Visit report: subcontract milling firm, vertical machining centres.

They re-clamp valve bodies by hand for every side. They want a CNC rotary indexing table as a fourth axis: horizontal spindle, round T-slotted faceplate, no jaws. Other owners of these machines have asked too, so plan 300 a year.

**Must fit**
- Machine table with 18 mm T-slots; their tailstock has a 160 mm centre height.
- Their fixtures: M10 T-nuts on a 130 mm circle, in four 12 mm slots (DIN 650) at 90 degrees, centred by a 25 mm plug.
- The machine's spare axis, set up for an 80 mm frame servo: 230 V, 1 kW, 2,000 rpm, 4 N m steady, 12 N m peak.
- Machine cables: M23 plugs with 6 and 12 pins, M12 for the home signal.
- On hand: 24 V and air at 5 to 7 bar. No hydraulics.

**Must do**
- Carry 80 kg, centre of gravity 100 mm ahead of the faceplate and up to 50 mm off centre.
- Turn endlessly, at 20 rpm or more.
- Cut while turning: 200 N m for short spells, 115 N m steadily.
- Hold 210 N m when locked, at 5 bar.
- Free play at the faceplate of 1 arc-minute at most, and resettable after wear with the table still on the machine.
- Work must not swing round if air or power fails.
- One index a minute over two shifts, in flood coolant and chips.
- Electrics to EN 60204-1.

**Limits, cables aside**
- 330 mm along the spindle.
- 175 mm from the spindle axis towards the operator, or the door won't shut.
- 120 kg, for their hoist.

**Cost:** 4,500 euros ex works, motor included.

We build machine-tool accessories: sheet work, welding, grinding, turning, gear cutting, milling and assembly in house. Suppliers cover forgings, mouldings, castings, extrusions, heat treatment, coating, electrics and standard parts.

The designer's answer:

## What the cut and the overhung work ask

- **Cutting:** 200 N m on a wheel of 72 mm pitch radius puts 200 / 0.072 = 2.8 kN along the worm.
- **Overhang:** 80 kg weighs 785 N and sits 190 mm ahead of the main bearing's middle: 150 N m of tilt.
- **Failure of air or power:** 785 N, 50 mm off centre, tries to turn the spindle with 39 N m.
- **Locking:** 210 N m and that 39 together, about 250 N m, from 5 bar air alone.

## Getting 115 N m out of a 4 N m motor

A worm is slow, compact and can hold the work by itself. A single thread of module 2 on a 16 mm pitch radius has a lead angle of atan(2 / 32) = 3.6 degrees. With friction of 0.1 its efficiency is about 0.37.

| Question | Option | At the brief's limits | Result |
|---|---|---|---|
| Drive | Direct-drive ring motor | Doesn't suit the spare axis; needs a brake for 250 N m, where one behind the worm needs 2.8; takes much of the cost aim | Out |
| | Motor straight on worm, 72:1 | 4 x 72 x 0.37 = 107 N m | Short of 115 |
| | 90-tooth wheel | Rim radius 93; the bearing seat it enters through is 90 | Won't go in |
| | 72 teeth behind a 55:44 gear pair, 90:1 | 4 x 90 x 0.36 = 130 N m; 22.2 rpm | Chosen |
| Motor | Behind the spindle | 285 + 170 = 455 mm long | Over 330 |
| | Across, operator's side | About 340 mm from the axis | Over 175 |
| | Across, far side | Stays within the body's length | Chosen |
| Lock | One disc, two faces | 184 N m | Short of 250 |
| | Two discs, four faces | About 370 N m before bending losses | Chosen |

At 90:1 one motor turn is exactly 4 degrees.

The wheel is a CuSn12 ring on a steel hub. A hub in bronze as well would add about 5 kg of it (about 560 cm³), which the cost aim rules out. Six M8 screws and two 8 mm dowels on a 50 mm radius pass through wheel and hub into the spindle. Even without the shrink fits and screws, at 250 N m each dowel would carry 250 / (2 x 0.05) = 2.5 kN, or 50 MPa.

## Play that can be taken out again

The worm's two flanks have leads of 6.223 and 6.343 mm, so its thread thickens along its length. Each millimetre off the shim under its bearing sleeve takes up 0.02 mm. The shim is in two slotted halves that slide out with the screws only slackened, under a cover on the operator's side. The pinion is 20 mm wide against the gear's 14, so the gear can follow.

The shim is ground for 0.01 mm at the wheel: 29 arc-seconds. The gear pair's 0.08 mm at 41 mm radius, divided by 72, adds 6.

## Locking without turning the work

A ring piston, 200 mm outside and 92 inside, gives 0.5 x 24,770 = 12.4 kN at 5 bar. Return springs take about 1.25 kN. It pinches a pack of 1 mm sheets: two discs on the hub alternate with two plates on the housing, each with a 0.2 mm running gap. Four faces at 83 mm mean radius and friction 0.1 give 4 x 0.1 x 11.1 x 83 = 370 N m. I estimate that 305 remains after straps and webs have bent.

The plates hang on straps that bend along the axis but are stiff against turning, so there is no spline play to shift the work as it locks. The piston moves 0.3 mm to the pack and 0.8 more to close it.

## Spindle, body and oil

One crossed-roller bearing, 120 x 180 x 25, takes radial load, thrust and tilt in 25 mm of length; a pair of taper bearings side by side would take more. A sealed 6010 steadies the tail and floats.

The body is a cored iron casting: 300 a year pays for the pattern, and the bearing seats can be bored in one set-up. Its 57 mm top chamfers save nearly 5 kg.

Oil stands 12 mm below the worm's axis. It wets the lowest 6 mm of the thread and stays 2.5 mm under the motor's shaft.

## Pieces and how we make them

| Piece | Material | Process and what it asks |
|---|---|---|
| Housing | GJL-300 | Sand casting, bored; machining stock |
| Gear case, side cover | Cast iron | Milled; round inside corners |
| Rear case | Cast iron | Turned |
| Spindle | 42CrMo4 | Forged, turned, ground; reliefs at shoulders |
| Faceplate | C45 | Turned, milled, ground; slots open at the rim for the cutter |
| Front ring, hub, sleeve, cap, piston, sensor flange, top cover | C45 | Turned; lead-ins for seals |
| Worm wheel | CuSn12 | Turned, teeth milled on five axes |
| Worm | 31CrMoV9 | Turned, thread cut, nitrided, flanks polished; run-outs |
| Drive gear, pinion | 42CrMo4 | Hobbed, nitrided; through bores |
| Clamp discs and plates | Spring steel, 1 mm | Laser-cut, ground |
| Disc spacers, strap pads | DC01, 1.4 mm | Laser-cut, ground |
| Worm shim | C45, 5.8 mm | Laser-cut, ground |
| Guide blocks, dog | C45 | Milled; blocks hardened |
| Guard, guard end | DC01, 1.5 mm | Laser-cut, bent, welded |
| Return springs | Spring steel, 1.8 mm wire | Coiled |
| Nameplate, label | Aluminium 5052 | Laser-cut |

Bought: bearings, seals, screws, keys, servo with brake, valve, pressure switch, home sensor, sockets, sight glass, lifting eye and small standard parts.

## Order of assembly

1. Put front ring, seal and main bearing on the spindle from behind; shrink on hub and wheel, then ream and dowel them together.
2. Enter the spindle from the front and screw the ring down.
3. Wind the worm into the wheel; fit shim, cap and side cover.
4. Fit drive gear, gear case, and the motor with its pinion.
5. Fit valve and switch, wire the guard and close it.
6. Stack the clamp pack; fit springs, rear bearing, piston and rear case.
7. Fit sensor, top cover and faceplate. Fill, run in, grind the shim.

## Check against the brief

| Target | Verdict |
|---|---|
| 160 centre height, 18 mm slots | Met: axis 160 above the base, guide blocks 17.985 wide |
| Fixture slots, 130 mm circle, 25 mm plug | Met: four 12 mm slots run out to 88 mm radius, past the circle's 65; bore 25 H7 |
| Servo, plugs, air | Met but for the servo's brake, wired to the power plug's last two pins, and the clamp valve and pressure switch, on the signal plug's last four: whether the spare axis can feed and release the brake there, and serve the other two, must be checked |
| 80 kg, 100 mm ahead | Met: 1.8 kN on the main bearing, 1.0 kN on the rear one, against static ratings of about 100 and 16 kN |
| 20 rpm, endless | Met: 22.2, no end stop |
| 200 / 115 N m cutting | Balanced load, to be tested: 200 needs 6.2 N m of the motor's 12; 130 steady. Missed with 80 kg 50 mm off centre: its 39 N m makes 154 steady and 239 in short spells, where I rate the drive at 130 and 225. Even 100:1, the most that 20 rpm allows, gives only 4 x 100 x 0.36 = 144, so before release the buyer must say whether such work can be fully counterweighted within the 80 kg, or its cuts held to 115 - 39 = 76 steady and 200 - 39 = 161 in short spells, since the 130 rests on a guessed friction; if neither, the gearing must be stronger and waste less, as the spare axis sets the servo; such gearing is still to be worked out, and the model doesn't have it |
| 210 N m locked | To be tested: about 305 estimated, 250 needed with the load off centre |
| 1 arc-minute, resettable | To be tested: 35 arc-seconds worked out, bearings aside; the lower shim half must be turned on its way out to clear the machine table |
| Holds on failure | To be tested: the worm locks by itself while its friction exceeds 0.06. Vibration can lower that friction, so the servo has a spring-applied brake of at least 250 / 90 = 2.8 N m, which holds 250 N m at the faceplate without the worm's help. Until it has closed, a failure in mid-cut relies on the cut stopping, so the machine's stopping time must be set against the brake's closing time before release. I allow 40 mm of the motor's 170 for it; motor and guard are dearer for it too |
| Duty, coolant | To be tested: oil heat in steady cutting, as the drive wastes nearly two thirds of its power; clamp wear at one index a minute; tightness under flood |
| EN 60204-1 | To be tested; the guard has an earth stud |
| 330 mm long | Met: 297 |
| 175 mm to operator | Met: 157; the home sensor needs an angled plug |
| 120 kg | To be weighed: about 106 estimated |
| 4,500 euros | Not costed: castings, bought parts and our own hours must be added up before release; served by the standard servo, the bronze ring on a steel hub and the sheet clamp pack |

**Weak spots I accept**
- The throated wheel takes about four hours to mill, because our hob cuts no throat.
- The worm's flanks are polished, not ground, because we have no thread grinder.

design.py (build123d, millimetres) builds the pieces and their assembly, and ends with product, the parts list, where each made piece names the folder of its shop programs. Its other words: bodies: what moves as one, the first standing still; joins: how the copies of a body hold; joints: a tree, each at 0 in the pose drawn; after: joints that move first; stops: copies that meet at the end of a range; couples: gears, screws, belts and cables; springs: their two ends; cables: drawn only; order: each copy with the way it comes from, and how far; show: about six seconds of the product at work; stands: false if it is held, hung or bolted down; mounted: what a wall, door or bench holds; part_of: the larger machine; carries: the load of its use; yearly: how many are made in a year; spec: the ratings, loads, sizes and flows of such a product; unit: two parts of one bought reducer or screw; harnesses: wires and cables with their ends, holds and runs, cut to length; fills: oil, gas, sand, potting or vacuum in a vessel, not drawn; tolerances: datums, sizes and fits that matter, by piece. Part 1 of 2:

FILE: design.py
"""CNC rotary table: a servo drives a T-slotted faceplate through a gear pair and a dual-lead worm; air clamps it."""
from math import acos, asin, atan2, cos, hypot, pi, radians, sin, sqrt, tan

from build123d import *


# Housing. x = 0 is its front face; the spindle lies along x, the worm along y.
WIDTH, DEPTH, HEIGHT, CENTRE = 244, 205, 278, 160
SIDE, CORNER, CORNER_R = WIDTH / 2, 57, 8
FOOT_L, FOOT_H, NOTCH_L, NOTCH_H = 20, 22, 12, 16  # front ledge and rear notch for the table clamps
KEY_W, KEY_H, BLOCK_L, BLOCK_X = 18, 5, 25, (-20, -170)  # guide blocks for a T-slot 18
ROOM_X, ROOM_R = (-110, -42), 8  # cored gear room
ROOM = [(70, 29), (70, 112), (102, 144), (102, 208), (60, 250)]
SUMP_X, SUMP_Y, SUMP_TOP, SUMP_R, SUMP_CORNER = (-176, -122), 90, 72, 114, 5  # it runs on under the clamp
EYE_X, EYE_TURN = -122, 48
PLATE, PLATE_AT, LABEL, LABEL_AT, PLATE_T = (76, 44), (-124, 196), (30, 10), (-174, 158), 0.8
PLATE_RIVETS, LABEL_RIVETS = [(u, v) for u in (-35, 35) for v in (-19, 19)], [(-12, 0), (12, 0)]
G14, G12 = 13.16, 20.96  # pipe threads G1/4 and G1/2
PITCH = {4: 0.7, 5: 0.8, 6: 1, 8: 1.25, 12: 1.75, G14: 1.337, G12: 1.814}
CLEAR = {4: 4.5, 5: 5.5, 6: 6.6, 8: 9, 12: 13.5}
SINK = {4: (8, 4.5), 5: (10, 5.5), 6: (11, 6.5), 8: (14, 10), 12: (20, 13)}  # counterbores: diameter, depth
TAP = {4: 10, 5: 12, 6: 15, 8: 18, 12: 25, G14: 12.5}  # depth of blind threads
CLOSE, FIT, EASY = 0.01, 0.03, 0.05  # off the radius of a ground spigot, of a turned one that centres, and of one that only seals
SNUG, TIGHT = 0.005, 0.015  # onto the radius of a seat: the middle of k5, and of n5 for what is shrunk on
GAP, CAP_GAP = 0.2, 1  # under the flanges that clamp the main bearing and the worm's matched pair, which may be 0.5 short
PIN_SEAT, PIN_IN = 7.98, 14  # the reamer for a pressed dowel 8, and how deep the dowel sits
CORD, SLIDING, LEAD_IN = {2: (1.55, 2.8), 3: (2.4, 4)}, 0.2, 1.5  # O-ring grooves: depth, width; so much deeper for a ring that slides; its bore's chamfer

# Faceplate, nose and front ring
POSE, FACE_X, NOSE_X, TABLE_R, NOSE_R, BORE_R, PILOT_R, PILOT_H = 20, 70, 40, 88, 95, 12.5, 35, 6
SLOT_W, TEE_W, TEE_H, SLOT_H, SLOT_END = 12, 19, 8, 20, 24  # T-slot 12, DIN 650
SETTING_R, SETTING_H, SINK_EDGE = (35, 60), 0.5, 1.5
RING_R, RING_T = 112, 14
TABLE_BOLTS, RING_BOLTS = (46, 4, 45), (101, 8, 22.5)  # bolt circles: radius, count, first angle

# Spindle bearings, hub and clamp
MAIN_R, MAIN_OUT, MAIN_W, MAIN_X, SHOULDER_R = 60, 90, 25, -8, 82
HUB_X, LAND_R, STEM_R, BARREL_R = MAIN_X - MAIN_W, 65, 27.5, 40
REAR_R, REAR_OUT, REAR_W, REAR_X, TAIL_R, TAIL_X = 25, 40, 16, -160, 22.5, -DEPTH - 10
CLIP_X = REAR_X - REAR_W
MAIN_SEAT, REAR_SEAT, PILOT_SEAT = MAIN_R + SNUG, REAR_R + SNUG, PILOT_R + SNUG
HUB_SEAT, HUB_SEAT_X, WHEEL_SEAT = STEM_R + TIGHT, HUB_X - 40, BARREL_R + TIGHT
HUB_BOLTS, HUB_PINS, DISC_BOLTS, REAR_BOLTS = (50, 6, 30), (50, 2, 60), (34, 12, 0), (108, 8, 22.5)
# Two discs are screwed to the hub, and two plates to the housing by straps that bend along the axis only.
# The piston's raised land pinches the four rims against the housing: four faces hold, with no play
CLAMP_X, CLAMP_IN, DISC_R, DISC_T, RUNNING, STROKE = -146, 78, 88, 1, 0.2, 0.3
DISC_X, SPACER_T = CLAMP_X - RUNNING, DISC_T + 2 * RUNNING
PACK = [CLAMP_X - k * (RUNNING + DISC_T) for k in (1, 2, 3, 4)]  # the backs of disc, plate, disc and plate
STRAPS, STRAP_W, STRAP_SLIT, STRAP_ARC, STRAP_PITCH, SPRING_NOTCH = (94.5, 4, 0), 9, 2, 30, 10, 26
PISTON_X, PISTON_L, PISTON_R, PISTON_IN, PISTON_RELIEF, PISTON_STEP = PACK[-1] - STROKE, 22, 100, 46, 2, 7
STOP_X, STEP_X, GALLERY_X, GALLERY_R = PISTON_X - PISTON_L, PISTON_X - PISTON_STEP, -168, 102
SPRINGS, SPRING_D, SPRING_WIRE, SPRING_POCKET = [(94, 4, 45 + side) for side in (-4, 4)], 9, 1.8, 18
SPRING_L = SPRING_POCKET + CLAMP_X - STEP_X
PORT_X, PORT_Z, SWITCH_Z, AIR_D = -176, 180, 208, 6  # G1/4 air ports

# Worm drive, 72:1, behind a 55:44 gear pair: 90:1 in all
WORM_X, WORM_Z, MODULE, TEETH, WHEEL_W, WORM_R, WORM_L, BACKLASH = -80, 72, 2, 72, 24, 16, 48, 0.04
WHEEL_X, RUN_OUT = WORM_X + WHEEL_W / 2, WORM_L / 2 + 12  # the thread tapers away, and leaves no feather edge
LEAD, LEAD_STEP, CENTRES = pi * MODULE, 0.06, CENTRE - WORM_Z
THROAT_R, RIM_R = WORM_R - MODULE, MODULE * (TEETH / 2 + 1.5)
# Each flank has its own lead, and the angle that keeps the wheel's base pitch: the thread thins toward +y, and 1 off the shim takes up 0.02 of backlash.
FLANKS = [(way, LEAD + way * LEAD_STEP, acos(cos(radians(20)) * LEAD / (LEAD + way * LEAD_STEP))) for way in (-1, 1)]
NECK_R, JOURNAL_R, SEAT_R, SEAT_W, THRUST_Y, FLOAT_Y, NUT_W = 13, 10, 23.5, 14, -76, 72, 6
NUT_Y = THRUST_Y - 2 * SEAT_W
SLEEVE_R, CAP_R, CAP_T, SHIM_T, CAP_BOLTS = 30, 43, 8, 5.8, (36.5, 4, 45)
SLEEVE_Y = -SIDE - SHIM_T - CAP_T
CAP_Y = SLEEVE_Y - CAP_GAP - CAP_T
GEAR_M, GEAR_Z, PINION_Z, GEAR_Y, GEAR_W, BOSS_R = 1.5, 55, 44, 125, 14, 17
GEAR_END = GEAR_Y + GEAR_W
PINION_RIM = GEAR_Y, GEAR_END + 6  # wide enough for the worm's whole setting
OFFSET = GEAR_M * (GEAR_Z + PINION_Z) / 2
KEY, KEY_L, KEY_Y, KEY_SEAT, KEY_HUB, SET_Y = 6, 25, (108, 130), 3.5, 2.8, 151  # DIN 6885 keys in worm and motor shaft

# Gear case, motor and guard on the far side, with places as (back from the worm, up from it)
CASE_T, CASE_DEEP, CASE_U, CASE_V, CASE_CORNER = 40, 31, (-56, DEPTH + WORM_X), (-58, 73), 16
MOTOR_Y, POCKET_R, SEAL_OFF, SEAL_W, SEAL_H = SIDE + CASE_T, (45, 37), 4, 3, 1.5
CASE_BOLTS, CASE_PINS = [(u, v) for u in (-40, 102) for v in (-48, 48)], [(-20, 62), (80, 62)]
GLASS_AT, DRAIN_AT, OILWAY_D = (0, -12), (0, -37), 10  # the oil covers the worm's lower teeth and stays under the motor's shaft seal
MOTOR_W, MOTOR_L, SPIGOT_R, SHAFT_R, SHAFT_L, MOTOR_BOLTS, MOTOR_SEAL_R = 80, 170, 35, 9.5, 35, (45, 4, 45), 38  # servo 80 with brake
SHEET, GUARD_U, GUARD_Y = 1.5, 27, (MOTOR_Y - 14, MOTOR_Y + MOTOR_L + 6)
GUARD_SCREW_Y, GUARD_TOP, GUARD_BACK = MOTOR_Y - 7, (58, 110), (-30, 30)
SOCKET_V, SOCKET_Y, SOCKET_D, LEAD_Y = 57, (214, 250), 20, (180, 320)  # power, then signal
GUARD_V, GLAND_U, GLAND_Y, CABLE_D = (CASE_V[0] - 0.5, CASE_V[1]), 48, (207, 237), 4.2
VALVE_LEAD, SWITCH_L = (50, 0, 27), 40
EARTH_AT, EARTH_NUT = (108, 186), 3.2  # one nut draws the stud's head onto bare sheet, a second holds the ring terminal

# Side cover, home sensor and top cover
COVER_W, COVER_V, COVER_T, COVER_R, COVER_DEEP = 122, (-50, 55), 35, 45, 30
COVER_BOLTS = [(u, v) for u in (-47, 47) for v in (-39, 43)]
SENSOR_X, FLANGE_R, FLANGE_T, FLANGE_FLAT, FLANGE_BOSS, FLANGE_PILOT, FLANGE_BOLTS = -58, 28, 9, 23, 10, 10, (20.5, 2, 120)
SENSOR_OUT, SENSOR_L, SENSOR_NUT = 23, 70, 4  # 9 of thread stay free for the coupling nut of an M12 cable
DOG_X, DOG_SEAT, DOG_SLOT, DOG_SCREW = -51, 61, 16, Pos(0, -7)  # the dog lies in a slot, with its screw beside the sensor's track
DOG = DOG_SLOT - FIT, 30, 12
LID_X, LID_R, LID_T, LID_PILOT, LID_BOLTS = -72, 35, 8, 20, (28, 4, 45)

# Turned outlines, as (radius, place along the axis, chamfer), and grooves, as (radius, radius, from, to)
def seal_groove(radius, middle, cord, way=-1, deeper=0):
    depth, width = CORD[cord]
    return radius + way * (depth + deeper), radius - way, middle - width / 2, middle + width / 2


def relief(radius, shoulder, way=-1, depth=0.4, width=3):
    return radius - depth, radius + 1, *sorted((shoulder, shoulder + width * way))


def plain(radius, start, end, chamfer=0.5):
    return [(radius, start, chamfer), (radius, end, chamfer)]


FACEPLATE = plain(TABLE_R, NOSE_X, FACE_X, 1), [(PILOT_R, NOSE_X, 0.5), (PILOT_R, NOSE_X + PILOT_H + 0.5), (BORE_R, NOSE_X + PILOT_H + 0.5), (BORE_R, FACE_X, 1)]
SPINDLE = ([(TAIL_R, TAIL_X, 1.5), (TAIL_R, CLIP_X - 7), (REAR_SEAT, CLIP_X - 7, 1), (REAR_SEAT, REAR_X), (STEM_R - 0.2, REAR_X, 0.5), (STEM_R - 0.2, HUB_SEAT_X - 2),
            (HUB_SEAT, HUB_SEAT_X), (HUB_SEAT, HUB_X + 1), (MAIN_SEAT, HUB_X + 1, 1), (MAIN_SEAT, MAIN_X), (LAND_R, MAIN_X, 1), (LAND_R, RING_T + 2), (NOSE_R, RING_T + 2, 0.5),
            (NOSE_R, NOSE_X - 10), (TABLE_R, NOSE_X), (PILOT_SEAT, NOSE_X), (PILOT_SEAT, NOSE_X + PILOT_H, 0.5)], [(BORE_R, TAIL_X), (BORE_R, NOSE_X + PILOT_H)])
SPINDLE_GROOVES = [(23.5, REAR_R + 1, CLIP_X - 2.15, CLIP_X), relief(REAR_R, REAR_X), relief(STEM_R, HUB_X + 1), relief(MAIN_R, MAIN_X), relief(LAND_R, RING_T + 2),
                   relief(PILOT_R, NOSE_X, 1, width=2)]
FRONT_RING = ([(MAIN_OUT - EASY, MAIN_X, 0.5), (MAIN_OUT - EASY, GAP), (RING_R, GAP, 0.5), (RING_R, RING_T, 3)],
              [(80, MAIN_X, 1), (80, MAIN_X + 14), (LAND_R + 1, MAIN_X + 14), (LAND_R + 1, RING_T, 0.5)])
RING_GROOVE = seal_groove(MAIN_OUT, MAIN_X / 2, 3)
HUB = ([(BARREL_R - 0.2, DISC_X, 0.5), (BARREL_R - 0.2, WHEEL_X - WHEEL_W - 2), (WHEEL_SEAT, WHEEL_X - WHEEL_W), (WHEEL_SEAT, WHEEL_X), (LAND_R, WHEEL_X, 0.5), (LAND_R, HUB_X, 0.5)],
       plain(STEM_R, DISC_X, HUB_X))
HUB_GROOVE = relief(BARREL_R, WHEEL_X)
WHEEL = plain(RIM_R, WHEEL_X - WHEEL_W, WHEEL_X, 0), plain(BARREL_R, WHEEL_X - WHEEL_W, WHEEL_X, 1)
PISTON = ([(PISTON_R - EASY, STOP_X, 0.5), (PISTON_R - EASY, STEP_X, 1), (DISC_R, STEP_X), (DISC_R, PISTON_X, 0.5)],
          [(PISTON_IN, STOP_X, 1), (PISTON_IN, PISTON_X - PISTON_RELIEF, 1), (CLAMP_IN - PISTON_RELIEF, PISTON_X - PISTON_RELIEF), (CLAMP_IN, PISTON_X)])
PISTON_GROOVES = seal_groove(PISTON_R, STOP_X + 9, 3, -1, SLIDING), seal_groove(PISTON_IN, STOP_X + 6, 3, 1, SLIDING)
REAR_CASE = ([(114, TAIL_X, 1), (114, -DEPTH, 0.5), (GALLERY_R - FIT, -DEPTH), (GALLERY_R - FIT, PORT_X - 6, 1), (95, PORT_X - 6), (95, STOP_X - 2, 1), (52, STOP_X - 2), (52, STOP_X),
              (PISTON_IN - EASY, STOP_X), (PISTON_IN - EASY, REAR_X + 3, 1.5)],
             [(31, TAIL_X, 1), (31, TAIL_X + 8), (28.5, TAIL_X + 8), (28.5, CLIP_X - 4), (35, CLIP_X - 4), (35, CLIP_X - 1), (REAR_OUT, CLIP_X - 1),
              (REAR_OUT, REAR_X + 3, 1)])  # the sealed bearing floats
REAR_GROOVE = seal_groove(GALLERY_R, PORT_X - 14, 3)
WORM = [(JOURNAL_R, NUT_Y - NUT_W - 1, 1), (JOURNAL_R, THRUST_Y), (NECK_R, THRUST_Y, 0.5), (NECK_R, -RUN_OUT), (WORM_R + MODULE, -WORM_L / 2),
        (WORM_R + MODULE, WORM_L / 2), (NECK_R, RUN_OUT), (NECK_R, FLOAT_Y, 0.5), (JOURNAL_R, FLOAT_Y), (JOURNAL_R, GEAR_END + NUT_W + 1, 1)]
WORM_GROOVES = [relief(JOURNAL_R, NUT_Y, 1, 0.8), relief(JOURNAL_R, THRUST_Y), relief(JOURNAL_R, FLOAT_Y, 1), relief(JOURNAL_R, GEAR_END, -1, 0.8)]
SLEEVE = ([(CAP_R, SLEEVE_Y, 0.5), (CAP_R, SLEEVE_Y + CAP_T, 0.5), (SLEEVE_R - CLOSE, SLEEVE_Y + CAP_T), (SLEEVE_R - CLOSE, THRUST_Y + 5, 1)],
          [(SEAT_R, SLEEVE_Y, 1), (SEAT_R, THRUST_Y), (20, THRUST_Y), (20, THRUST_Y + 5, 0.5)])
SLEEVE_GROOVE = seal_groove(SLEEVE_R, -SIDE + 8, 2)
CAP = [(CAP_R, CAP_Y, 0.5), (CAP_R, CAP_Y + CAP_T, 0.5), (SEAT_R - FIT, CAP_Y + CAP_T), (SEAT_R - FIT, NUT_Y, 0.5)], [(0, CAP_Y), (0, NUT_Y - 10), (19.5, NUT_Y - 10), (19.5, NUT_Y, 0.5)]
CAP_GROOVE = seal_groove(SEAT_R, SLEEVE_Y + 6, 2)
GEAR_TIP, PINION_TIP = (GEAR_M * (z / 2 + 1) for z in (GEAR_Z, PINION_Z))
GEAR = [(BOSS_R, FLOAT_Y + SEAT_W, 3), (BOSS_R, GEAR_Y), (GEAR_TIP, GEAR_Y), (GEAR_TIP, GEAR_END)], plain(JOURNAL_R, FLOAT_Y + SEAT_W, GEAR_END)
PINION = [*plain(PINION_TIP, *PINION_RIM, 0), (BOSS_R, PINION_RIM[1]), (BOSS_R, MOTOR_Y - 5, 1)], plain(SHAFT_R, PINION_RIM[0], MOTOR_Y - 5)
FLANGE = [(FLANGE_PILOT - EASY, -10, 1), (FLANGE_PILOT - EASY, 0), (FLANGE_R, 0, 0.5), (FLANGE_R, FLANGE_T, 1), (15, FLANGE_T), (13, FLANGE_BOSS)], plain(6, -10, FLANGE_BOSS, 0)
FLANGE_GROOVE = seal_groove(FLANGE_PILOT, -5, 2)
LID = [(LID_PILOT - EASY, -2 * LID_T, 1), (LID_PILOT - EASY, -LID_T), (LID_R - 0.3, -LID_T, 0.5), (LID_R - 0.3, 0, 1)], plain(G14 / 2, -2 * LID_T, 0, 0)
LID_GROOVE = seal_groove(LID_PILOT, -1.5 * LID_T, 2)

# Frames: z runs along each axis
ON_AXIS = Plane((0, 0, CENTRE), x_dir=(0, 1, 0), z_dir=(1, 0, 0)).location
ON_TABLE = ON_AXIS * Rot(0, 0, POSE)
ON_WORM = Plane((WORM_X, 0, WORM_Z), x_dir=(-1, 0, 0), z_dir=(0, 1, 0)).location
ON_MOTOR = ON_WORM * Pos(OFFSET, 0, 0)
ON_SHAFT = ON_MOTOR * Rot(0, 0, 180 / PINION_Z)
ON_DOG = ON_TABLE * Pos(-DOG_SEAT, 0, DOG_X) * Rot(0, -90, 0) * Rot(0, 0, 90)
SET_SCREW = Pos(0, BOSS_R, SET_Y) * Rot(-90, 0, 0)
ON_LID = Pos(LID_X, 0, HEIGHT)
ON_FLOOR = Pos(0, 0, KEY_H)  # the guide blocks stand out below the base
FLIP, UP = Rot(180, 0, 0), (Align.CENTER, Align.CENTER, Align.MIN)


def near(x, z):
    return Pos(x, -SIDE, z) * Rot(90, 0, 0)


def far(x, z):
    return Pos(x, SIDE, z) * Rot(-90, 0, 0)


def circle(bolts):
    radius, count, first = bolts
    return [(radius * cos(a), radius * sin(a)) for a in (radians(first + 360 * k / count) for k in range(count))]


def spots(frame, places, z=0, turn=Rot()):
    return [frame * Pos(u, v, z) * turn for u, v in places]


GUARD_SCREWS = [Pos(u, CASE_V[1], GUARD_SCREW_Y) * Rot(-90, 0, 0) for u in GUARD_TOP] + [Pos(CASE_U[1], v, GUARD_SCREW_Y) * Rot(0, 90, 0) for v in GUARD_BACK]
SOCKETS = [Pos(CASE_U[1] + SHEET, SOCKET_V, y) * Rot(0, 90, 0) for y in SOCKET_Y]
GLANDS = [Pos(GLAND_U, CASE_V[1] + SHEET, y) * Rot(-90, 0, 0) for y in GLAND_Y]
EARTH = Pos(EARTH_AT[0], CASE_V[1] + SHEET, EARTH_AT[1]) * Rot(90, 0, 0)
RIVETS = spots(near(*PLATE_AT), PLATE_RIVETS) + spots(near(*LABEL_AT), LABEL_RIVETS)
PORTS = [near(PORT_X, PORT_Z), far(PORT_X, PORT_Z), far(PORT_X, SWITCH_Z)]
ON_STRAPS = [Rot(0, 0, 360 * k / STRAPS[1]) * Pos(STRAPS[0], 0) for k in range(STRAPS[1])]
STRAP_HOLES = [(0, -STRAP_PITCH / 2), (0, STRAP_PITCH / 2)]
STRAP_SCREWS = [place for strap in ON_STRAPS for place in spots(ON_AXIS * strap, STRAP_HOLES)]
SPRING_SEATS = [place for bolts in SPRINGS for place in spots(ON_AXIS, circle(bolts))]
HOUSING_TAPS = [  # thread, depth, places with z out of the housing
    (4, TAP[4], spots(near(SENSOR_X, CENTRE), circle(FLANGE_BOLTS))),
    (5, TAP[5], spots(ON_LID, circle(LID_BOLTS), -LID_T)),
    (5, 14, [place * Pos(0, 0, CLAMP_X) * FLIP for place in STRAP_SCREWS]),
    (6, TAP[6], spots(ON_AXIS, circle(RING_BOLTS)) + spots(ON_AXIS, circle(REAR_BOLTS), -DEPTH, FLIP) + [Pos(x, 0, KEY_H) * FLIP for x in BLOCK_X]),
    (6, 20, spots(ON_WORM, circle(CAP_BOLTS), -SIDE, FLIP)),  # the screws go deeper as the shim is ground
    (8, TAP[8], spots(ON_WORM, COVER_BOLTS, -SIDE, FLIP) + spots(ON_WORM, CASE_BOLTS, SIDE)),
    (12, TAP[12], [Pos(EYE_X, 0, HEIGHT)]),
    (G14, TAP[G14], PORTS)]
HOUSING_HOLES = [  # diameter, depth, places
    (2, 7, RIVETS), (AIR_D, 36, PORTS), (OILWAY_D, 56, spots(ON_WORM, [DRAIN_AT], SIDE)), (SPRING_D + 0.5, SPRING_POCKET, [place * Pos(0, 0, CLAMP_X) * FLIP for place in SPRING_SEATS])]
HOUSING_PINS = spots(ON_WORM, CASE_PINS, SIDE)
WORM_BORES = [(SLEEVE_R, 62, near(WORM_X, WORM_Z)), (SEAT_R, 62, far(WORM_X, WORM_Z))]  # radius, depth, place
COVER_BORES = [(FLANGE_PILOT, 28, near(SENSOR_X, CENTRE)), (LID_PILOT, 24, ON_LID * Pos(0, 0, -LID_T))]
SPINDLE_BORE = [(GALLERY_R, -DEPTH, 1), (GALLERY_R, GALLERY_X - 2), (PISTON_R, GALLERY_X), (PISTON_R, CLAMP_X), (CLAMP_IN, CLAMP_X), (CLAMP_IN, WORM_X),
                (SHOULDER_R, WORM_X), (SHOULDER_R, HUB_X), (MAIN_OUT, HUB_X), (MAIN_OUT, 0, 1)]


def chamfered(outline):
    """The corners of a turned outline, with each chamfer as two of them."""
    points = []
    for k, (r, z, *size) in enumerate(outline):
        if not any(size):
            points.append((r, z))
            continue
        for near_r, near_z, *_ in (outline[k - 1] if k else outline[-1], outline[(k + 1) % len(outline)]):
            step = size[0] / hypot(near_r - r, near_z - z)
            points.append((r + (near_r - r) * step, z + (near_z - z) * step))
    return points


def section(outside, bore=None):
    bore = bore or [(0, outside[0][1]), (0, outside[-1][1])]
    return Face(Wire.make_polygon([(r, 0, z) for r, z in chamfered(outside + bore[::-1])]))


def band(r0, r1, z0, z1):
    return section(plain(r1, z0, z1, 0), plain(r0, z0, z1, 0))


def core_size(d):
    return round((d - PITCH[d]) * 10 + 0.01) / 10


def tapped(d, places, depth=None):
    depth = depth or TAP[d]
    with Locations(*places):
        Hole(d / 2, depth)
        Hole(core_size(d) / 2, depth + 3 * PITCH[d])


def sunk(d, places):
    with Locations(*places):
        CounterBoreHole(CLEAR[d] / 2, SINK[d][0] / 2, SINK[d][1])


def teeth(module, count, z):
    """The outline of an involute wheel with a tooth on +x."""
    pitch_r, angle = module * count / 2, radians(20)
    root, tip, involute = pitch_r - 1.25 * module, pitch_r + module, lambda a: tan(a) - a
    half = pi / 2 / count - BACKLASH / 2 / pitch_r + involute(angle)
    flank = [(r, half - involute(acos(pitch_r * cos(angle) / r))) for r in (root + (tip - root) * k / 4 for k in range(5))]
    edges = []
    for k in range(count):
        at = lambda r, a: (r * cos(a + 2 * pi * k / count), r * sin(a + 2 * pi * k / count), z)
        rise, fall = [at(r, -a) for r, a in flank], [at(r, a) for r, a in flank[::-1]]
        edges += [Edge.make_spline(rise), Edge.make_three_point_arc(rise[-1], at(tip, 0), fall[0]), Edge.make_spline(fall),
                  Edge.make_three_point_arc(fall[-1], at(root, pi / count), at(root, 2 * pi / count - flank[0][1]))]
    return Face(Wire(edges))


def flank_at(flank, radius, turns):
    """Where a flank of the worm's groove lies, so many turns from the mesh."""
    way, lead, angle = flank
    return turns * lead + way * (LEAD / 4 + (radius - WORM_R) * tan(angle))


def worm_groove(turn):
    root, top = WORM_R - 1.25 * MODULE, WORM_R + MODULE + 0.3
    corners = [(FLANKS[0], root), (FLANKS[1], root), (FLANKS[1], top), (FLANKS[0], top)]
    rails = [Edge.make_helix(flank[1], flank[1], r, center=(0, 0, flank_at(flank, r, turn - 0.25))) for flank, r in corners]
    walls = [Face.make_surface_from_curves(rails[k - 1], rails[k]) for k in range(4)]
    return Solid(Shell(walls + [Face(Wire.make_polygon([rail @ end for rail in rails])) for end in (0, 1)])).fix()


def wheel_flank(flank, radius, off):
    """The angle from a tooth's middle to its flank, so far off the wheel's middle plane: what the worm's flank leaves standing as it rolls by."""
    way, lead, _ = flank
    rolling, deepest, left = lead * TEETH / 2 / pi, CENTRES - sqrt((WORM_R + 1.25 * MODULE) ** 2 - off ** 2), []
    for k in range(61):
        y = radius - (radius - deepest) * (k / 60) ** 2
        along = way * flank_at(flank, hypot(CENTRES - y, off), atan2(off, CENTRES - y) / 2 / pi)
        left.append((along - BACKLASH / 2) / rolling - abs(acos(y / radius) - sqrt(radius ** 2 - y ** 2) / rolling))
    return way * min(left)


def wheel_gap(off):
    """A section of the gap between two teeth; its root follows the worm's tip."""
    at = lambda r, a: (r * cos(a), r * sin(a), WORM_X + off)
    root, low = (CENTRES - sqrt((WORM_R + k * MODULE) ** 2 - off ** 2) for k in (1.25, 1))
    radii = [low + 2.25 * MODULE * k / 4 for k in range(5)]
    fall, rise = ([at(r, tooth + wheel_flank(flank, r, off)) for r in radii] for flank, tooth in zip(FLANKS, (2 * pi / TEETH, 0)))
    bottom = at(root, atan2(fall[0][1] + rise[0][1], fall[0][0] + rise[0][0]))
    return Wire([Edge.make_spline(fall[::-1], parameters=range(5)), Edge.make_three_point_arc(fall[0], bottom, rise[0]),
                 Edge.make_spline(rise, parameters=range(5)), Edge.make_line(rise[-1], fall[-1])])


def seal_line(grow):
    """An outline round both gear pockets."""
    (big, small), lean = (r + grow for r in POCKET_R), (POCKET_R[0] - POCKET_R[1]) / OFFSET
    a, b, c, d = [(u + r * lean, way * r * cos(asin(lean))) for u, r, way in ((0, big, 1), (0, big, -1), (OFFSET, small, -1), (OFFSET, small, 1))]
    return Wire([Edge.make_three_point_arc(a, (-big, 0), b), Edge.make_line(b, c), Edge.make_three_point_arc(c, (OFFSET + small, 0), d), Edge.make_line(d, a)])


def body_outline(grow=0):
    half = [(SIDE + grow, -grow), (SIDE + grow, HEIGHT - CORNER + grow * tan(pi / 8)), (SIDE - CORNER + grow * tan(pi / 8), HEIGHT + grow)]
    return half + [(-y, z) for y, z in half[::-1]]


def sump(start, end, half_width):
    with BuildPart() as room:
        with BuildSketch(Plane.YZ.offset(start)):
            with Locations((0, ROOM[0][1])):
                Rectangle(2 * half_width, SUMP_TOP - ROOM[0][1], align=(Align.CENTER, Align.MIN))
            with Locations((0, CENTRE)):
                Circle(SUMP_R, mode=Mode.SUBTRACT)
        extrude(amount=end - start)
        fillet(room.edges(), SUMP_CORNER)
    return room.part


def gear_room():
    rear, neck = sump(*SUMP_X, SUMP_Y), sump(SUMP_X[1] - 15, ROOM_X[0] + 15, ROOM[0][0] - 15)
    with BuildPart() as room:
        with BuildSketch(Plane.YZ.offset(ROOM_X[0])):
            Polygon(*ROOM, *[(-y, z) for y, z in ROOM[::-1]], align=None)
        extrude(amount=ROOM_X[1] - ROOM_X[0])
        fillet(room.edges(), ROOM_R)
        add([rear, neck])
    return room.part


def make_housing():
    room = gear_room()
    with BuildPart() as housing:
        with BuildSketch(Plane.YZ) as front:
            Polygon(*body_outline(), align=None)
            fillet(front.vertices().group_by(Axis.Y)[1], CORNER_R)
        extrude(amount=-DEPTH)
        Box(FOOT_L, WIDTH, FOOT_H, align=(Align.MIN, Align.CENTER, Align.MIN))
        Box(3 * DEPTH, KEY_W, KEY_H, align=UP, mode=Mode.SUBTRACT)
        with Locations((-DEPTH, 0, FOOT_H)):
            Box(2 * NOTCH_L, WIDTH, NOTCH_H, align=UP, mode=Mode.SUBTRACT)
        add(room, mode=Mode.SUBTRACT)
        bore = section([(GALLERY_R + 5, -DEPTH - 1), (GALLERY_R + 5, -DEPTH), *SPINDLE_BORE, (RING_R, 0), (RING_R, 1)])
        revolve(ON_AXIS * bore, Axis((0, 0, CENTRE), (1, 0, 0)), mode=Mode.SUBTRACT)
        with Locations(ON_LID):
            Hole(LID_R, LID_T)
        for radius, depth, place in WORM_BORES + COVER_BORES:
            with Locations(place):
                CounterSinkHole(radius, radius + LEAD_IN, depth, 90)
        for d, depth, places in [*HOUSING_HOLES, (PIN_SEAT, PIN_IN + 3, HOUSING_PINS)]:
            with Locations(*places):
                Hole(d / 2, depth)
        for d, depth, places in HOUSING_TAPS:
            tapped(d, places, depth)
    return housing.part


def make_faceplate():
    with BuildPart() as plate:
        revolve(section(*FACEPLATE), Axis.Z)
        for width, height in ((SLOT_W, SLOT_H), (TEE_W, TEE_H)):
            with BuildSketch(Plane.XY.offset(FACE_X - SLOT_H)):
                with PolarLocations(SLOT_END + TABLE_R / 2, 4):
                    SlotCenterToCenter(TABLE_R, width)
            extrude(amount=height, mode=Mode.SUBTRACT)
        sunk(12, spots(Pos(), circle(TABLE_BOLTS), FACE_X))
        with Locations(*spots(Pos(), circle(TABLE_BOLTS), FACE_X)):
            CounterSinkHole(SINK[12][0] / 2, SINK[12][0] / 2 + SINK_EDGE, 2, 90)
        for r in SETTING_R:
            revolve(Face(Wire.make_polygon([(r - SETTING_H, 0, FACE_X), (r, 0, FACE_X - SETTING_H), (r + SETTING_H, 0, FACE_X)])), Axis.Z, mode=Mode.SUBTRACT)
    return plate.part


def make_spindle():
    with BuildPart() as spindle:
        revolve(section(*SPINDLE), Axis.Z)
        revolve([band(*groove) for groove in SPINDLE_GROOVES], Axis.Z, mode=Mode.SUBTRACT)
        tapped(12, spots(Pos(), circle(TABLE_BOLTS), NOSE_X))
        tapped(8, spots(Pos(), circle(HUB_BOLTS), HUB_X + 1, FLIP))
        with Locations(*spots(Pos(), circle(HUB_PINS), HUB_X + 1, FLIP)):
            Hole(PIN_SEAT / 2, PIN_IN + 3)
    return spindle.part


def make_front_ring():
    with BuildPart() as ring:
        revolve(section(*FRONT_RING), Axis.Z)
        revolve(band(*RING_GROOVE), Axis.Z, mode=Mode.SUBTRACT)
        sunk(6, spots(Pos(), circle(RING_BOLTS), RING_T))
    return ring.part


def make_wheel_hub():
    with BuildPart() as hub:
        revolve(section(*HUB), Axis.Z)
        revolve(band(*HUB_GROOVE), Axis.Z, mode=Mode.SUBTRACT)
        with Locations((-DOG_SEAT, 0, WHEEL_X)):
            Box(10, DOG_SLOT, LAND_R, align=(Align.MAX, Align.CENTER, Align.MIN), mode=Mode.SUBTRACT)
        for bolts, d in ((HUB_BOLTS, CLEAR[8]), (HUB_PINS, 8)):
            with PolarLocations(*bolts):
                Hole(d / 2)
        tapped(6, spots(Pos(), circle(DISC_BOLTS), DISC_X, FLIP))
        tapped(5, [ON_TABLE.inverse() * ON_DOG * DOG_SCREW])
    return hub.part


def make_worm_wheel():
    """Throated: its teeth wrap the worm, and touch it along lines from face to face."""
    gap = Solid.make_loft([wheel_gap((WHEEL_W + 1) * k / 6) for k in range(-3, 4)])
    with BuildPart() as pitch:
        revolve(section(*WHEEL), Axis.Z, 360 / TEETH)
        with Locations((0, 0, WORM_X)):
            Torus(CENTRES, THROAT_R, mode=Mode.SUBTRACT)
        add(gap, mode=Mode.SUBTRACT)
    with BuildPart() as wheel:
        add(pitch.solid().fuse(*[pitch.solid().rotate(Axis.Z, 360 * k / TEETH) for k in range(1, TEETH)], glue=True))
        for bolts, d in ((HUB_BOLTS, CLEAR[8]), (HUB_PINS, 8)):
            with PolarLocations(*bolts):
                Hole(d / 2, DEPTH)
    return wheel.part


def make_dog():
    with BuildPart() as dog:
        Box(*DOG, align=UP)
        sunk(5, [DOG_SCREW * Pos(0, 0, DOG[2])])
    return dog.part


def make_worm():
    with BuildPart() as worm:
        revolve(section(WORM), Axis.Z)
        revolve([band(*groove) for groove in WORM_GROOVES], Axis.Z, mode=Mode.SUBTRACT)
        for turn in range(-6, 6):
            add(worm_groove(turn), mode=Mode.SUBTRACT)
        with BuildSketch(Plane.YZ.offset(JOURNAL_R - KEY_SEAT)):
            with Locations((0, KEY_Y[0] + KEY_L / 2)):
                SlotOverall(KEY_L, KEY, rotation=90)
        extrude(amount=KEY, mode=Mode.SUBTRACT)
    return worm.part


def flanged(outline, groove, bolts):
    with BuildPart() as piece:
        revolve(section(*outline), Axis.Z)
        revolve(band(*groove), Axis.Z, mode=Mode.SUBTRACT)
        with PolarLocations(*bolts):
            Hole(CLEAR[6] / 2, DEPTH + 20)
    return piece.part


def make_worm_sleeve():
    return flanged(SLEEVE, SLEEVE_GROOVE, CAP_BOLTS)


def make_worm_cap():
    return flanged(CAP, CAP_GROOVE, CAP_BOLTS)


def make_rear_case():
    return flanged(REAR_CASE, REAR_GROOVE, REAR_BOLTS)


def flat_ring(outer, inner, thickness, bolts):
    with BuildPart() as ring:
        with BuildSketch():
            Circle(outer)
            Circle(inner + 0.3, mode=Mode.SUBTRACT)
            with PolarLocations(*bolts):
                Circle(CLEAR[6] / 2, mode=Mode.SUBTRACT)
        extrude(amount=thickness)
    return ring.part


def make_worm_shim():
    """One half. Its slots let it slide out, to be ground thinner, with the screws only slackened."""
    with BuildPart() as shim:
        with BuildSketch():
            Circle(CAP_R)
            Circle(SLEEVE_R + 0.3, mode=Mode.SUBTRACT)
            with Locations(*[(u, 0) for u, _ in circle(CAP_BOLTS)[:2]]):
                SlotCenterToCenter(2 * circle(CAP_BOLTS)[0][1], CLEAR[6], rotation=90, mode=Mode.SUBTRACT)
            split(bisect_by=Plane.XZ.offset(-0.5), keep=Keep.BOTTOM)
        extrude(amount=SHIM_T)
    return shim.part


def make_clamp_disc():
    return flat_ring(DISC_R, STEM_R, DISC_T, DISC_BOLTS)


def make_disc_spacer():
    return flat_ring(BARREL_R, STEM_R, SPACER_T, DISC_BOLTS)


def make_clamp_plate():
    """A friction ring that hangs on both ends of four straps; the return springs pass between them."""
    outer = STRAPS[0] + STRAP_W / 2
    slit_r = outer - STRAP_W - STRAP_SLIT / 2
    with BuildPart() as plate:
        with BuildSketch():
            Circle(outer)
            Circle(CLAMP_IN, mode=Mode.SUBTRACT)
            with PolarLocations(0, STRAPS[1]):
                SlotArc(Edge.make_circle(slit_r, start_angle=-STRAP_ARC, end_angle=STRAP_ARC), STRAP_SLIT, mode=Mode.SUBTRACT)
            with PolarLocations(DISC_R + 0.5 + SPRING_NOTCH / 2, STRAPS[1], 45):
                RectangleRounded(SPRING_NOTCH, SPRING_NOTCH, 3, mode=Mode.SUBTRACT)
            with Locations(*ON_STRAPS), Locations(*STRAP_HOLES):
                Circle(CLEAR[5] / 2, mode=Mode.SUBTRACT)
        extrude(amount=DISC_T)
    return plate.part


def make_strap_pad():
    with BuildPart() as pad:
        with BuildSketch():
            SlotCenterToCenter(STRAP_PITCH, STRAP_W, rotation=90)
            with Locations(*STRAP_HOLES):
                Circle(CLEAR[5] / 2, mode=Mode.SUBTRACT)
        extrude(amount=SPACER_T)
    return pad.part


def keyed_gear(count, rim, outside, bore):
    """rim: from and to, along the axis. The boss is as long as the bore."""
    (radius, start, _), (_, end, _) = bore
    with BuildPart() as gear:
        extrude(teeth(GEAR_M, count, rim[0]), amount=rim[1] - rim[0], dir=(0, 0, 1))
        revolve(band(0, BOSS_R, start, end), Axis.Z, mode=Mode.SUBTRACT)
        revolve(section([(BOSS_R, *outside[0][1:]), (BOSS_R, *outside[-1][1:])], bore), Axis.Z)
        Box(radius + KEY_HUB, KEY, MOTOR_Y, align=(Align.MIN, Align.CENTER, Align.MIN), mode=Mode.SUBTRACT)
    return gear.part


def make_drive_gear():
    return keyed_gear(GEAR_Z, (GEAR_Y, GEAR_END), *GEAR)


def make_pinion():
    gear = keyed_gear(PINION_Z, PINION_RIM, *PINION)
    with BuildPart() as pinion:
        add(gear)
        with Locations(SET_SCREW):
            Hole(2.5, BOSS_R - 5)
    return pinion.part


def make_piston():
    with BuildPart() as piston:
        revolve(section(*PISTON), Axis.Z)
        revolve([band(*groove) for groove in PISTON_GROOVES], Axis.Z, mode=Mode.SUBTRACT)
    return piston.part


def make_side_cover():
    with BuildPart() as cover:
        with Locations((0, COVER_V[0], 0)):
            Box(COVER_W, COVER_V[1] - COVER_V[0], COVER_T, align=(Align.CENTER, Align.MIN, Align.MIN))
        chamfer(cover.edges().group_by(Axis.Z)[-1], 1)
        Cylinder(COVER_R, COVER_DEEP, align=UP, mode=Mode.SUBTRACT)
        sunk(8, spots(Pos(), COVER_BOLTS, COVER_T))
    return cover.part


def make_gear_case():
    with BuildPart() as case:
        with BuildSketch(Plane.XY.offset(SIDE)) as outline:
            with Locations((CASE_U[0], CASE_V[0])):
                Rectangle(CASE_U[1] - CASE_U[0], CASE_V[1] - CASE_V[0], align=Align.MIN)
            fillet(outline.vertices().group_by(Axis.X)[0], CASE_CORNER)
            fillet(outline.vertices().group_by(Axis.X)[-1], 3)
        extrude(amount=CASE_T)
        for u, radius in zip((0, OFFSET), POCKET_R):  # the motor's screws end blind in the iron between them
            with Locations((u, 0, SIDE)):
                Cylinder(radius, CASE_DEEP, align=UP, mode=Mode.SUBTRACT)
        extrude(Pos(0, 0, SIDE) * Face(seal_line(SEAL_OFF + SEAL_W / 2), [seal_line(SEAL_OFF - SEAL_W / 2)]), amount=SEAL_H, dir=(0, 0, 1), mode=Mode.SUBTRACT)
        revolve(Pos(OFFSET, 0, 0) * band(MOTOR_SEAL_R - SEAL_W / 2, MOTOR_SEAL_R + SEAL_W / 2, MOTOR_Y - SEAL_H, MOTOR_Y), Axis((OFFSET, 0, 0), (0, 0, 1)), mode=Mode.SUBTRACT)
        for place, d in (((OFFSET, 0), 2 * SPIGOT_R), (GLASS_AT, G12), (DRAIN_AT, G14)):
            with Locations((*place, MOTOR_Y)):
                Hole(d / 2, CASE_T / 2)
        sunk(8, spots(Pos(), CASE_BOLTS, MOTOR_Y))
        with Locations(*spots(Pos(), CASE_PINS, SIDE, FLIP)):
            Hole(4.01, PIN_IN)
        tapped(6, spots(Pos(OFFSET, 0, 0), circle(MOTOR_BOLTS), MOTOR_Y))
        tapped(4, GUARD_SCREWS)
    return case.part


def make_guard():
    with BuildPart() as guard:
        with BuildSketch(Plane.XY.offset(GUARD_Y[0])) as channel:
            for grow, mode in ((SHEET, Mode.ADD), (0, Mode.SUBTRACT)):
                with Locations((0, GUARD_V[0] - grow)):
                    RectangleRounded(CASE_U[1] + grow, GUARD_V[1] - GUARD_V[0] + 2 * grow, SHEET + grow, align=Align.MIN, mode=mode)
            split(bisect_by=Plane.YZ.offset(GUARD_U - SHEET))
        extrude(amount=GUARD_Y[1] + SHEET - GUARD_Y[0])
        for places, d in ((GUARD_SCREWS, CLEAR[4]), (SOCKETS, SOCKET_D + 0.4), (GLANDS, 12.4), ([EARTH * FLIP], CLEAR[4])):
            with Locations(*places):
                Hole(d / 2, 2 * SHEET)
    return guard.part


def make_guard_end():
    with BuildPart() as end:
        with BuildSketch(Plane.XZ.offset(-CASE_V[1])) as angle:
            for grow, mode in ((SHEET, Mode.ADD), (0, Mode.SUBTRACT)):
                with Locations((GUARD_U - grow, GUARD_Y[1] + grow)):
                    RectangleRounded(DEPTH, DEPTH, SHEET + grow, align=(Align.MIN, Align.MAX), mode=mode)
            with Locations((CASE_U[1], MOTOR_Y)):
                Rectangle(DEPTH, DEPTH, align=(Align.MAX, Align.MIN), mode=Mode.INTERSECT)
        extrude(amount=GUARD_V[1] - GUARD_V[0])
        chamfer(end.edges().filter_by(Axis.Z).group_by(Axis.X)[-1], SHEET)
    return end.part


def make_sensor_flange():
    with BuildPart() as flange:
        revolve(section(*FLANGE), Axis.Z)
        revolve(band(*FLANGE_GROOVE), Axis.Z, mode=Mode.SUBTRACT)
        split(bisect_by=Plane.XZ.offset(FLANGE_FLAT), keep=Keep.BOTTOM)
        sunk(4, spots(Pos(), circle(FLANGE_BOLTS), FLANGE_T))
    return flange.part


def make_top_cover():
    with BuildPart() as lid:
        revolve(section(*LID), Axis.Z)
        revolve(band(*LID_GROOVE), Axis.Z, mode=Mode.SUBTRACT)
        sunk(5, spots(Pos(), circle(LID_BOLTS)))
    return lid.part


def make_guide_block():
    with BuildPart() as block:
        Box(BLOCK_L, KEY_W - TIGHT, 2 * KEY_H, align=UP)
        sunk(6, [Pos(0, 0, 2 * KEY_H)])
    return block.part


def riveted(size, rivets):
    with BuildPart() as plate:
        with BuildSketch():
            RectangleRounded(*size, 1)
            with Locations(*rivets):
                Circle(1.2, mode=Mode.SUBTRACT)
        extrude(amount=PLATE_T)
    return plate.part


def make_nameplate():
    return riveted(PLATE, PLATE_RIVETS)


def make_label():
    return riveted(LABEL, LABEL_RIVETS)


# Bought parts
def turned(outside, bore=None, socket=None):
    """A round part; socket: across flats, depth, and the place of its mouth."""
    with BuildPart() as part:
        revolve(section(outside, bore), Axis.Z)
        if socket:
            with BuildSketch(Plane.XY.offset(socket[2])):
                RegularPolygon(socket[0] / 2, 6, major_radius=False)
            extrude(amount=-socket[1], mode=Mode.SUBTRACT)
    return part.part


def ring(inner, outer, width):
    return turned(plain(outer, 0, width, 0.3), plain(inner, 0, width, 0.5 if outer - inner > 2 else 0.3))


def hex_nut(d, flats, height):
    with BuildPart() as nut:
        with BuildSketch():
            RegularPolygon(flats / 2, 6, major_radius=False, rotation=30)
            Circle(d / 2, mode=Mode.SUBTRACT)
        extrude(amount=height)
    return nut.part


def cap_screw(d, length):
    head, key = {4: (7, 3), 5: (8.5, 4), 6: (10, 5), 8: (13, 6), 12: (18, 10)}[d]
    return turned([(d / 2, -length, 0.5), (d / 2, 0), (head / 2, 0), (head / 2, d, d / 12)], socket=(key, 0.55 * d, d))


def o_ring(bore, cord):
    with BuildPart() as seal:
        Torus((bore + cord) / 2, cord / 2)
    return seal.part


def lip_seal(shaft, outer, width):
    """Its open side looks toward -z."""
    return turned([(shaft - 0.2, 2), (shaft + 2, 1), (shaft + 3, width - 2), (outer - 2, width - 2), (outer - 2, 0), (outer, 0), (outer, width, 0.5)], [(shaft + 1, width)])


def make_case_seal():
    with BuildPart() as seal:
        with BuildSketch(Plane.XZ):
            with Locations((-POCKET_R[0] - SEAL_OFF, 0)):
                Circle(1)
        sweep(path=seal_line(SEAL_OFF))
    return seal.part


def make_key():
    with BuildPart() as key:
        with BuildSketch(Plane.YZ):
            with Locations((0, KEY_L / 2)):
                SlotOverall(KEY_L, KEY, rotation=90)
        extrude(amount=KEY)
    return key.part


def make_locknut():
    with BuildPart() as nut:
        revolve(section([(13, 0), (16, 1.5), (16, NUT_W, 0.3)], plain(JOURNAL_R, 0, NUT_W, 0)), Axis.Z)
        with PolarLocations(16, 4):
            Box(4, 4, 3 * NUT_W, mode=Mode.SUBTRACT)
    return nut.part


def make_circlip():
    with BuildPart() as clip:
        with BuildSketch():
            with Locations((-1, 0)):
                Circle(27.6)
            with Locations((25.2, 0)):
                RectangleRounded(9, 16, 2)
            Circle(23.5, mode=Mode.SUBTRACT)
            Rectangle(40, 3, align=(Align.MIN, Align.CENTER), mode=Mode.SUBTRACT)
            with Locations((26.5, -4.5), (26.5, 4.5)):
                Circle(1.25, mode=Mode.SUBTRACT)
        extrude(amount=2)
    return clip.part


def make_motor():
    with BuildPart() as motor:
        with BuildSketch():
            RectangleRounded(MOTOR_W, MOTOR_W, 4)
        extrude(amount=MOTOR_L)
        with BuildSketch(Plane.XY.offset(8)):
            with GridLocations(MOTOR_W, MOTOR_W, 2, 2):
                RectangleRounded(30, 30, 6)
        extrude(amount=MOTOR_L, mode=Mode.SUBTRACT)
        revolve(band(0, SPIGOT_R - FIT, -3, 0), Axis.Z)
        Hole(SHAFT_R + 0.05, 30)
        with PolarLocations(*MOTOR_BOLTS):
            Hole(CLEAR[6] / 2, 9)
        with Locations(*[(0, MOTOR_W / 2 + 5, y - MOTOR_Y) for y in LEAD_Y]):
            Box(16, 10, 16)
    return motor.part


def make_motor_shaft():
    with BuildPart() as shaft:
        revolve(section(plain(SHAFT_R, -SHAFT_L, 29.9)), Axis.Z)
        with BuildSketch(Plane.YZ.offset(SHAFT_R - KEY_SEAT)):
            with Locations((0, KEY_Y[1] - MOTOR_Y + KEY_L / 2)):
                SlotOverall(KEY_L, KEY, rotation=90)
        extrude(amount=KEY, mode=Mode.SUBTRACT)
    return shaft.part


def make_eye():
    with BuildPart() as eye:
        revolve(section([(6, -22, 0.8), (6, 0), (12.5, 0), (12.5, 6), (8, 10)]), Axis.Z)
        with Locations(Pos(0, 0, 26) * Rot(90, 0, 0)):
            Torus(20, 5)
    return eye.part


def make_home_sensor():
    """It ends in an M12 male plug."""
    floor = SENSOR_OUT - 10
    with BuildPart() as sensor:
        revolve(section(plain(6, SENSOR_OUT - SENSOR_L, SENSOR_OUT, 0.3)), Axis.Z)
        revolve(band(0, 4.1, floor, SENSOR_OUT), Axis.Z, mode=Mode.SUBTRACT)
        with Locations((0, 0, floor)), PolarLocations(2.5, 4, 45):
            Cylinder(0.5, 7, align=UP)
    return sensor.part


def make_valve():
    """A hollow screw holds it on its port; beside that stand the air inlet and the coil."""
    with BuildPart() as valve:
        revolve(section([(G14 / 2, -9, 0.5), (G14 / 2, 0), (10, 0), (10, 26)], [(3, -9), (3, 14), (0, 14), (0, 26)]), Axis.Z)
        with BuildSketch(Plane.XY.offset(26)):
            RegularPolygon(8.5, 6, major_radius=False)
        extrude(amount=6)
        with Locations((8, 0, 3)):
            Box(54, 22, VALVE_LEAD[2] - 3, align=(Align.MIN, Align.CENTER, Align.MIN))
        with Locations((22, 0, VALVE_LEAD[2])):
            Cylinder(7, 12, align=UP)
        with Locations((22, 0, VALVE_LEAD[2] + 12)):
            Hole(4, 16)
    return valve.part


def groove_seat(frame, groove):
    return frame * Pos(0, 0, (groove[2] + groove[3]) / 2)


if __name__ == "__main__":
    m4, m5, m5_long, m6, m6_long, m6_cap, m8, m8_case, m8_long, m12 = (
        cap_screw(*size) for size in ((4, 12), (5, 12), (5, 16), (6, 12), (6, 20), (6, 35), (8, 40), (8, 45), (8, 75), (12, 35)))
    disc, spacer, plate, pad, shim = make_clamp_disc(), make_disc_spacer(), make_clamp_plate(), make_strap_pad(), make_worm_shim()
    pin, long_pin, key, locknut, block = turned(plain(4, 0, 24, 0.8)), turned(plain(4, 0, 70, 0.8)), make_key(), make_locknut(), make_guide_block()
    thrust_in, thrust_out = ring(JOURNAL_R, 14.3, SEAT_W), ring(14.4, SEAT_R, SEAT_W)
    spring = turned(plain(SPRING_D / 2, 0, SPRING_L, 0), plain(SPRING_D / 2 - SPRING_WIRE, 0, SPRING_L, 0))
    plug = turned(plain(G14 / 2, -8, 1), socket=(7, 5, 1))
    rivet = turned([(1.045, -6, 0.3), (1.045, 0), (1.8, 0), (1.8, 1.2, 0.7)])  # over its ridges
    socket = turned([(SOCKET_D / 2, -12), (SOCKET_D / 2, 0), (13, 0), (13, 3), (11.5, 3), (11.5, 20, 0.5)], [(0, -12), (0, 8), (9.5, 8), (9.5, 20)])
    socket_nut, guard_screw = hex_nut(SOCKET_D, 24, 4), cap_screw(4, 8)
    gland, gland_nut = turned([(6, -6), (6, 0), (8, 0), (8, 19, 3)], plain(CABLE_D / 2, -6, 19, 0)), hex_nut(12, 15, 3)
    sensor_at = near(SENSOR_X, CENTRE)
    assembly = Compound(children=[
        Location() * make_housing(),  # Housing-1
        *[Pos(x, 0, KEY_H) * FLIP * block for x in BLOCK_X],  # Guide block
        *[Pos(x, 0, SINK[6][1] - KEY_H) * FLIP * m6 for x in BLOCK_X],  # Block screw
        ON_TABLE * make_spindle(),  # Spindle-1
        ON_TABLE * make_faceplate(),  # Faceplate-1
        *[place * m12 for place in spots(ON_TABLE, circle(TABLE_BOLTS), FACE_X - SINK[12][1])],  # Faceplate screw
        ON_AXIS * make_front_ring(),  # Front ring-1
        *[place * m6_long for place in spots(ON_AXIS, circle(RING_BOLTS), RING_T - SINK[6][1])],  # Ring screw
        groove_seat(ON_AXIS, RING_GROOVE) * o_ring(175, 3),  # Ring O-ring-1
        ON_AXIS * Pos(0, 0, MAIN_X + 2) * lip_seal(LAND_R, 80, 12),  # Front seal-1
        ON_AXIS * Pos(0, 0, HUB_X) * ring(MAIN_R, 74, MAIN_W),  # Main bearing inner-1
        ON_AXIS * Pos(0, 0, HUB_X) * ring(74.1, MAIN_OUT, MAIN_W),  # Main bearing outer-1
        ON_TABLE * make_wheel_hub(),  # Wheel hub-1
        ON_TABLE * make_worm_wheel(),  # Worm wheel-1
        *[place * m8_long for place in spots(ON_TABLE, circle(HUB_BOLTS), WHEEL_X - WHEEL_W, FLIP)],  # Wheel screw
        *[place * long_pin for place in spots(ON_TABLE, circle(HUB_PINS), HUB_X + 1 + PIN_IN, FLIP)],  # Wheel dowel
        ON_DOG * make_dog(),  # Dog-1
        ON_DOG * DOG_SCREW * Pos(0, 0, DOG[2] - SINK[5][1]) * m5_long,  # Dog screw-1
        *[ON_TABLE * Pos(0, 0, x) * disc for x in PACK[::2]],  # Clamp disc
        *[ON_TABLE * Pos(0, 0, x - SPACER_T) * spacer for x in PACK[::2]],  # Disc spacer
        *[place * m6 for place in spots(ON_TABLE, circle(DISC_BOLTS), PACK[2] - SPACER_T, FLIP)],  # Disc screw
        *[ON_AXIS * Pos(0, 0, x) * plate for x in PACK[1::2]],  # Clamp plate
        *[ON_AXIS * Pos(0, 0, x + DISC_T) * strap * pad for x in PACK[1::2] for strap in ON_STRAPS],  # Strap pad
        *[place * Pos(0, 0, PACK[3]) * FLIP * m5_long for place in STRAP_SCREWS],  # Strap screw
        *[place * Pos(0, 0, STEP_X) * spring for place in SPRING_SEATS],  # Return spring
        *[place * Pos(0, 0, -PIN_IN) * pin for place in HOUSING_PINS],  # Dowel
        ON_AXIS * make_piston(),  # Piston-1
        groove_seat(ON_AXIS, PISTON_GROOVES[0]) * o_ring(195, 3),  # Outer piston O-ring-1
        groove_seat(ON_AXIS, PISTON_GROOVES[1]) * o_ring(91, 3),  # Inner piston O-ring-1
        ON_AXIS * Pos(0, 0, CLIP_X) * ring(REAR_R, 29.8, REAR_W),  # Rear bearing inner-1
        ON_AXIS * Pos(0, 0, CLIP_X) * ring(29.9, REAR_OUT, REAR_W),  # Rear bearing outer-1
        ON_AXIS * Pos(0, 0, CLIP_X - 2) * make_circlip(),  # Circlip-1
        ON_AXIS * make_rear_case(),  # Rear case-1
        groove_seat(ON_AXIS, REAR_GROOVE) * o_ring(199, 3),  # Rear O-ring-1
        ON_AXIS * Pos(0, 0, TAIL_X + 8) * FLIP * lip_seal(TAIL_R, 31, 8),  # Rear seal-1
        *[place * m6_long for place in spots(ON_AXIS, circle(REAR_BOLTS), TAIL_X, FLIP)],  # Rear screw
        ON_WORM * make_worm(),  # Worm-1
        ON_WORM * make_worm_sleeve(),  # Worm sleeve-1
        groove_seat(ON_WORM, SLEEVE_GROOVE) * o_ring(56.5, 2),  # Sleeve O-ring-1
        *[ON_WORM * Pos(0, 0, -SIDE - SHIM_T) * Rot(0, 0, turn) * shim for turn in (0, 180)],  # Worm shim
        *[ON_WORM * Pos(0, 0, THRUST_Y - k * SEAT_W) * thrust_in for k in (1, 2)],  # Thrust bearing inner
        *[ON_WORM * Pos(0, 0, THRUST_Y - k * SEAT_W) * thrust_out for k in (1, 2)],  # Thrust bearing outer
        *[ON_WORM * place * locknut for place in (Pos(0, 0, NUT_Y) * FLIP, Pos(0, 0, GEAR_END))],  # Locknut
        ON_WORM * make_worm_cap(),  # Worm cap-1
        groove_seat(ON_WORM, CAP_GROOVE) * o_ring(43.5, 2),  # Cap O-ring-1

        *[place * m6_cap for place in spots(ON_WORM, circle(CAP_BOLTS), CAP_Y, FLIP)],  # Cap screw
        near(WORM_X, WORM_Z) * make_side_cover(),  # Side cover-1
        *[place * m8 for place in spots(near(WORM_X, WORM_Z), COVER_BOLTS, COVER_T - SINK[8][1])],  # Cover screw
        ON_WORM * Pos(0, 0, FLOAT_Y) * ring(JOURNAL_R, 14.3, SEAT_W),  # Worm bearing inner-1
        ON_WORM * Pos(0, 0, FLOAT_Y) * ring(14.4, SEAT_R, SEAT_W),  # Worm bearing outer-1
        ON_WORM * Pos(JOURNAL_R - KEY_SEAT, 0, KEY_Y[0]) * key,  # Key-1
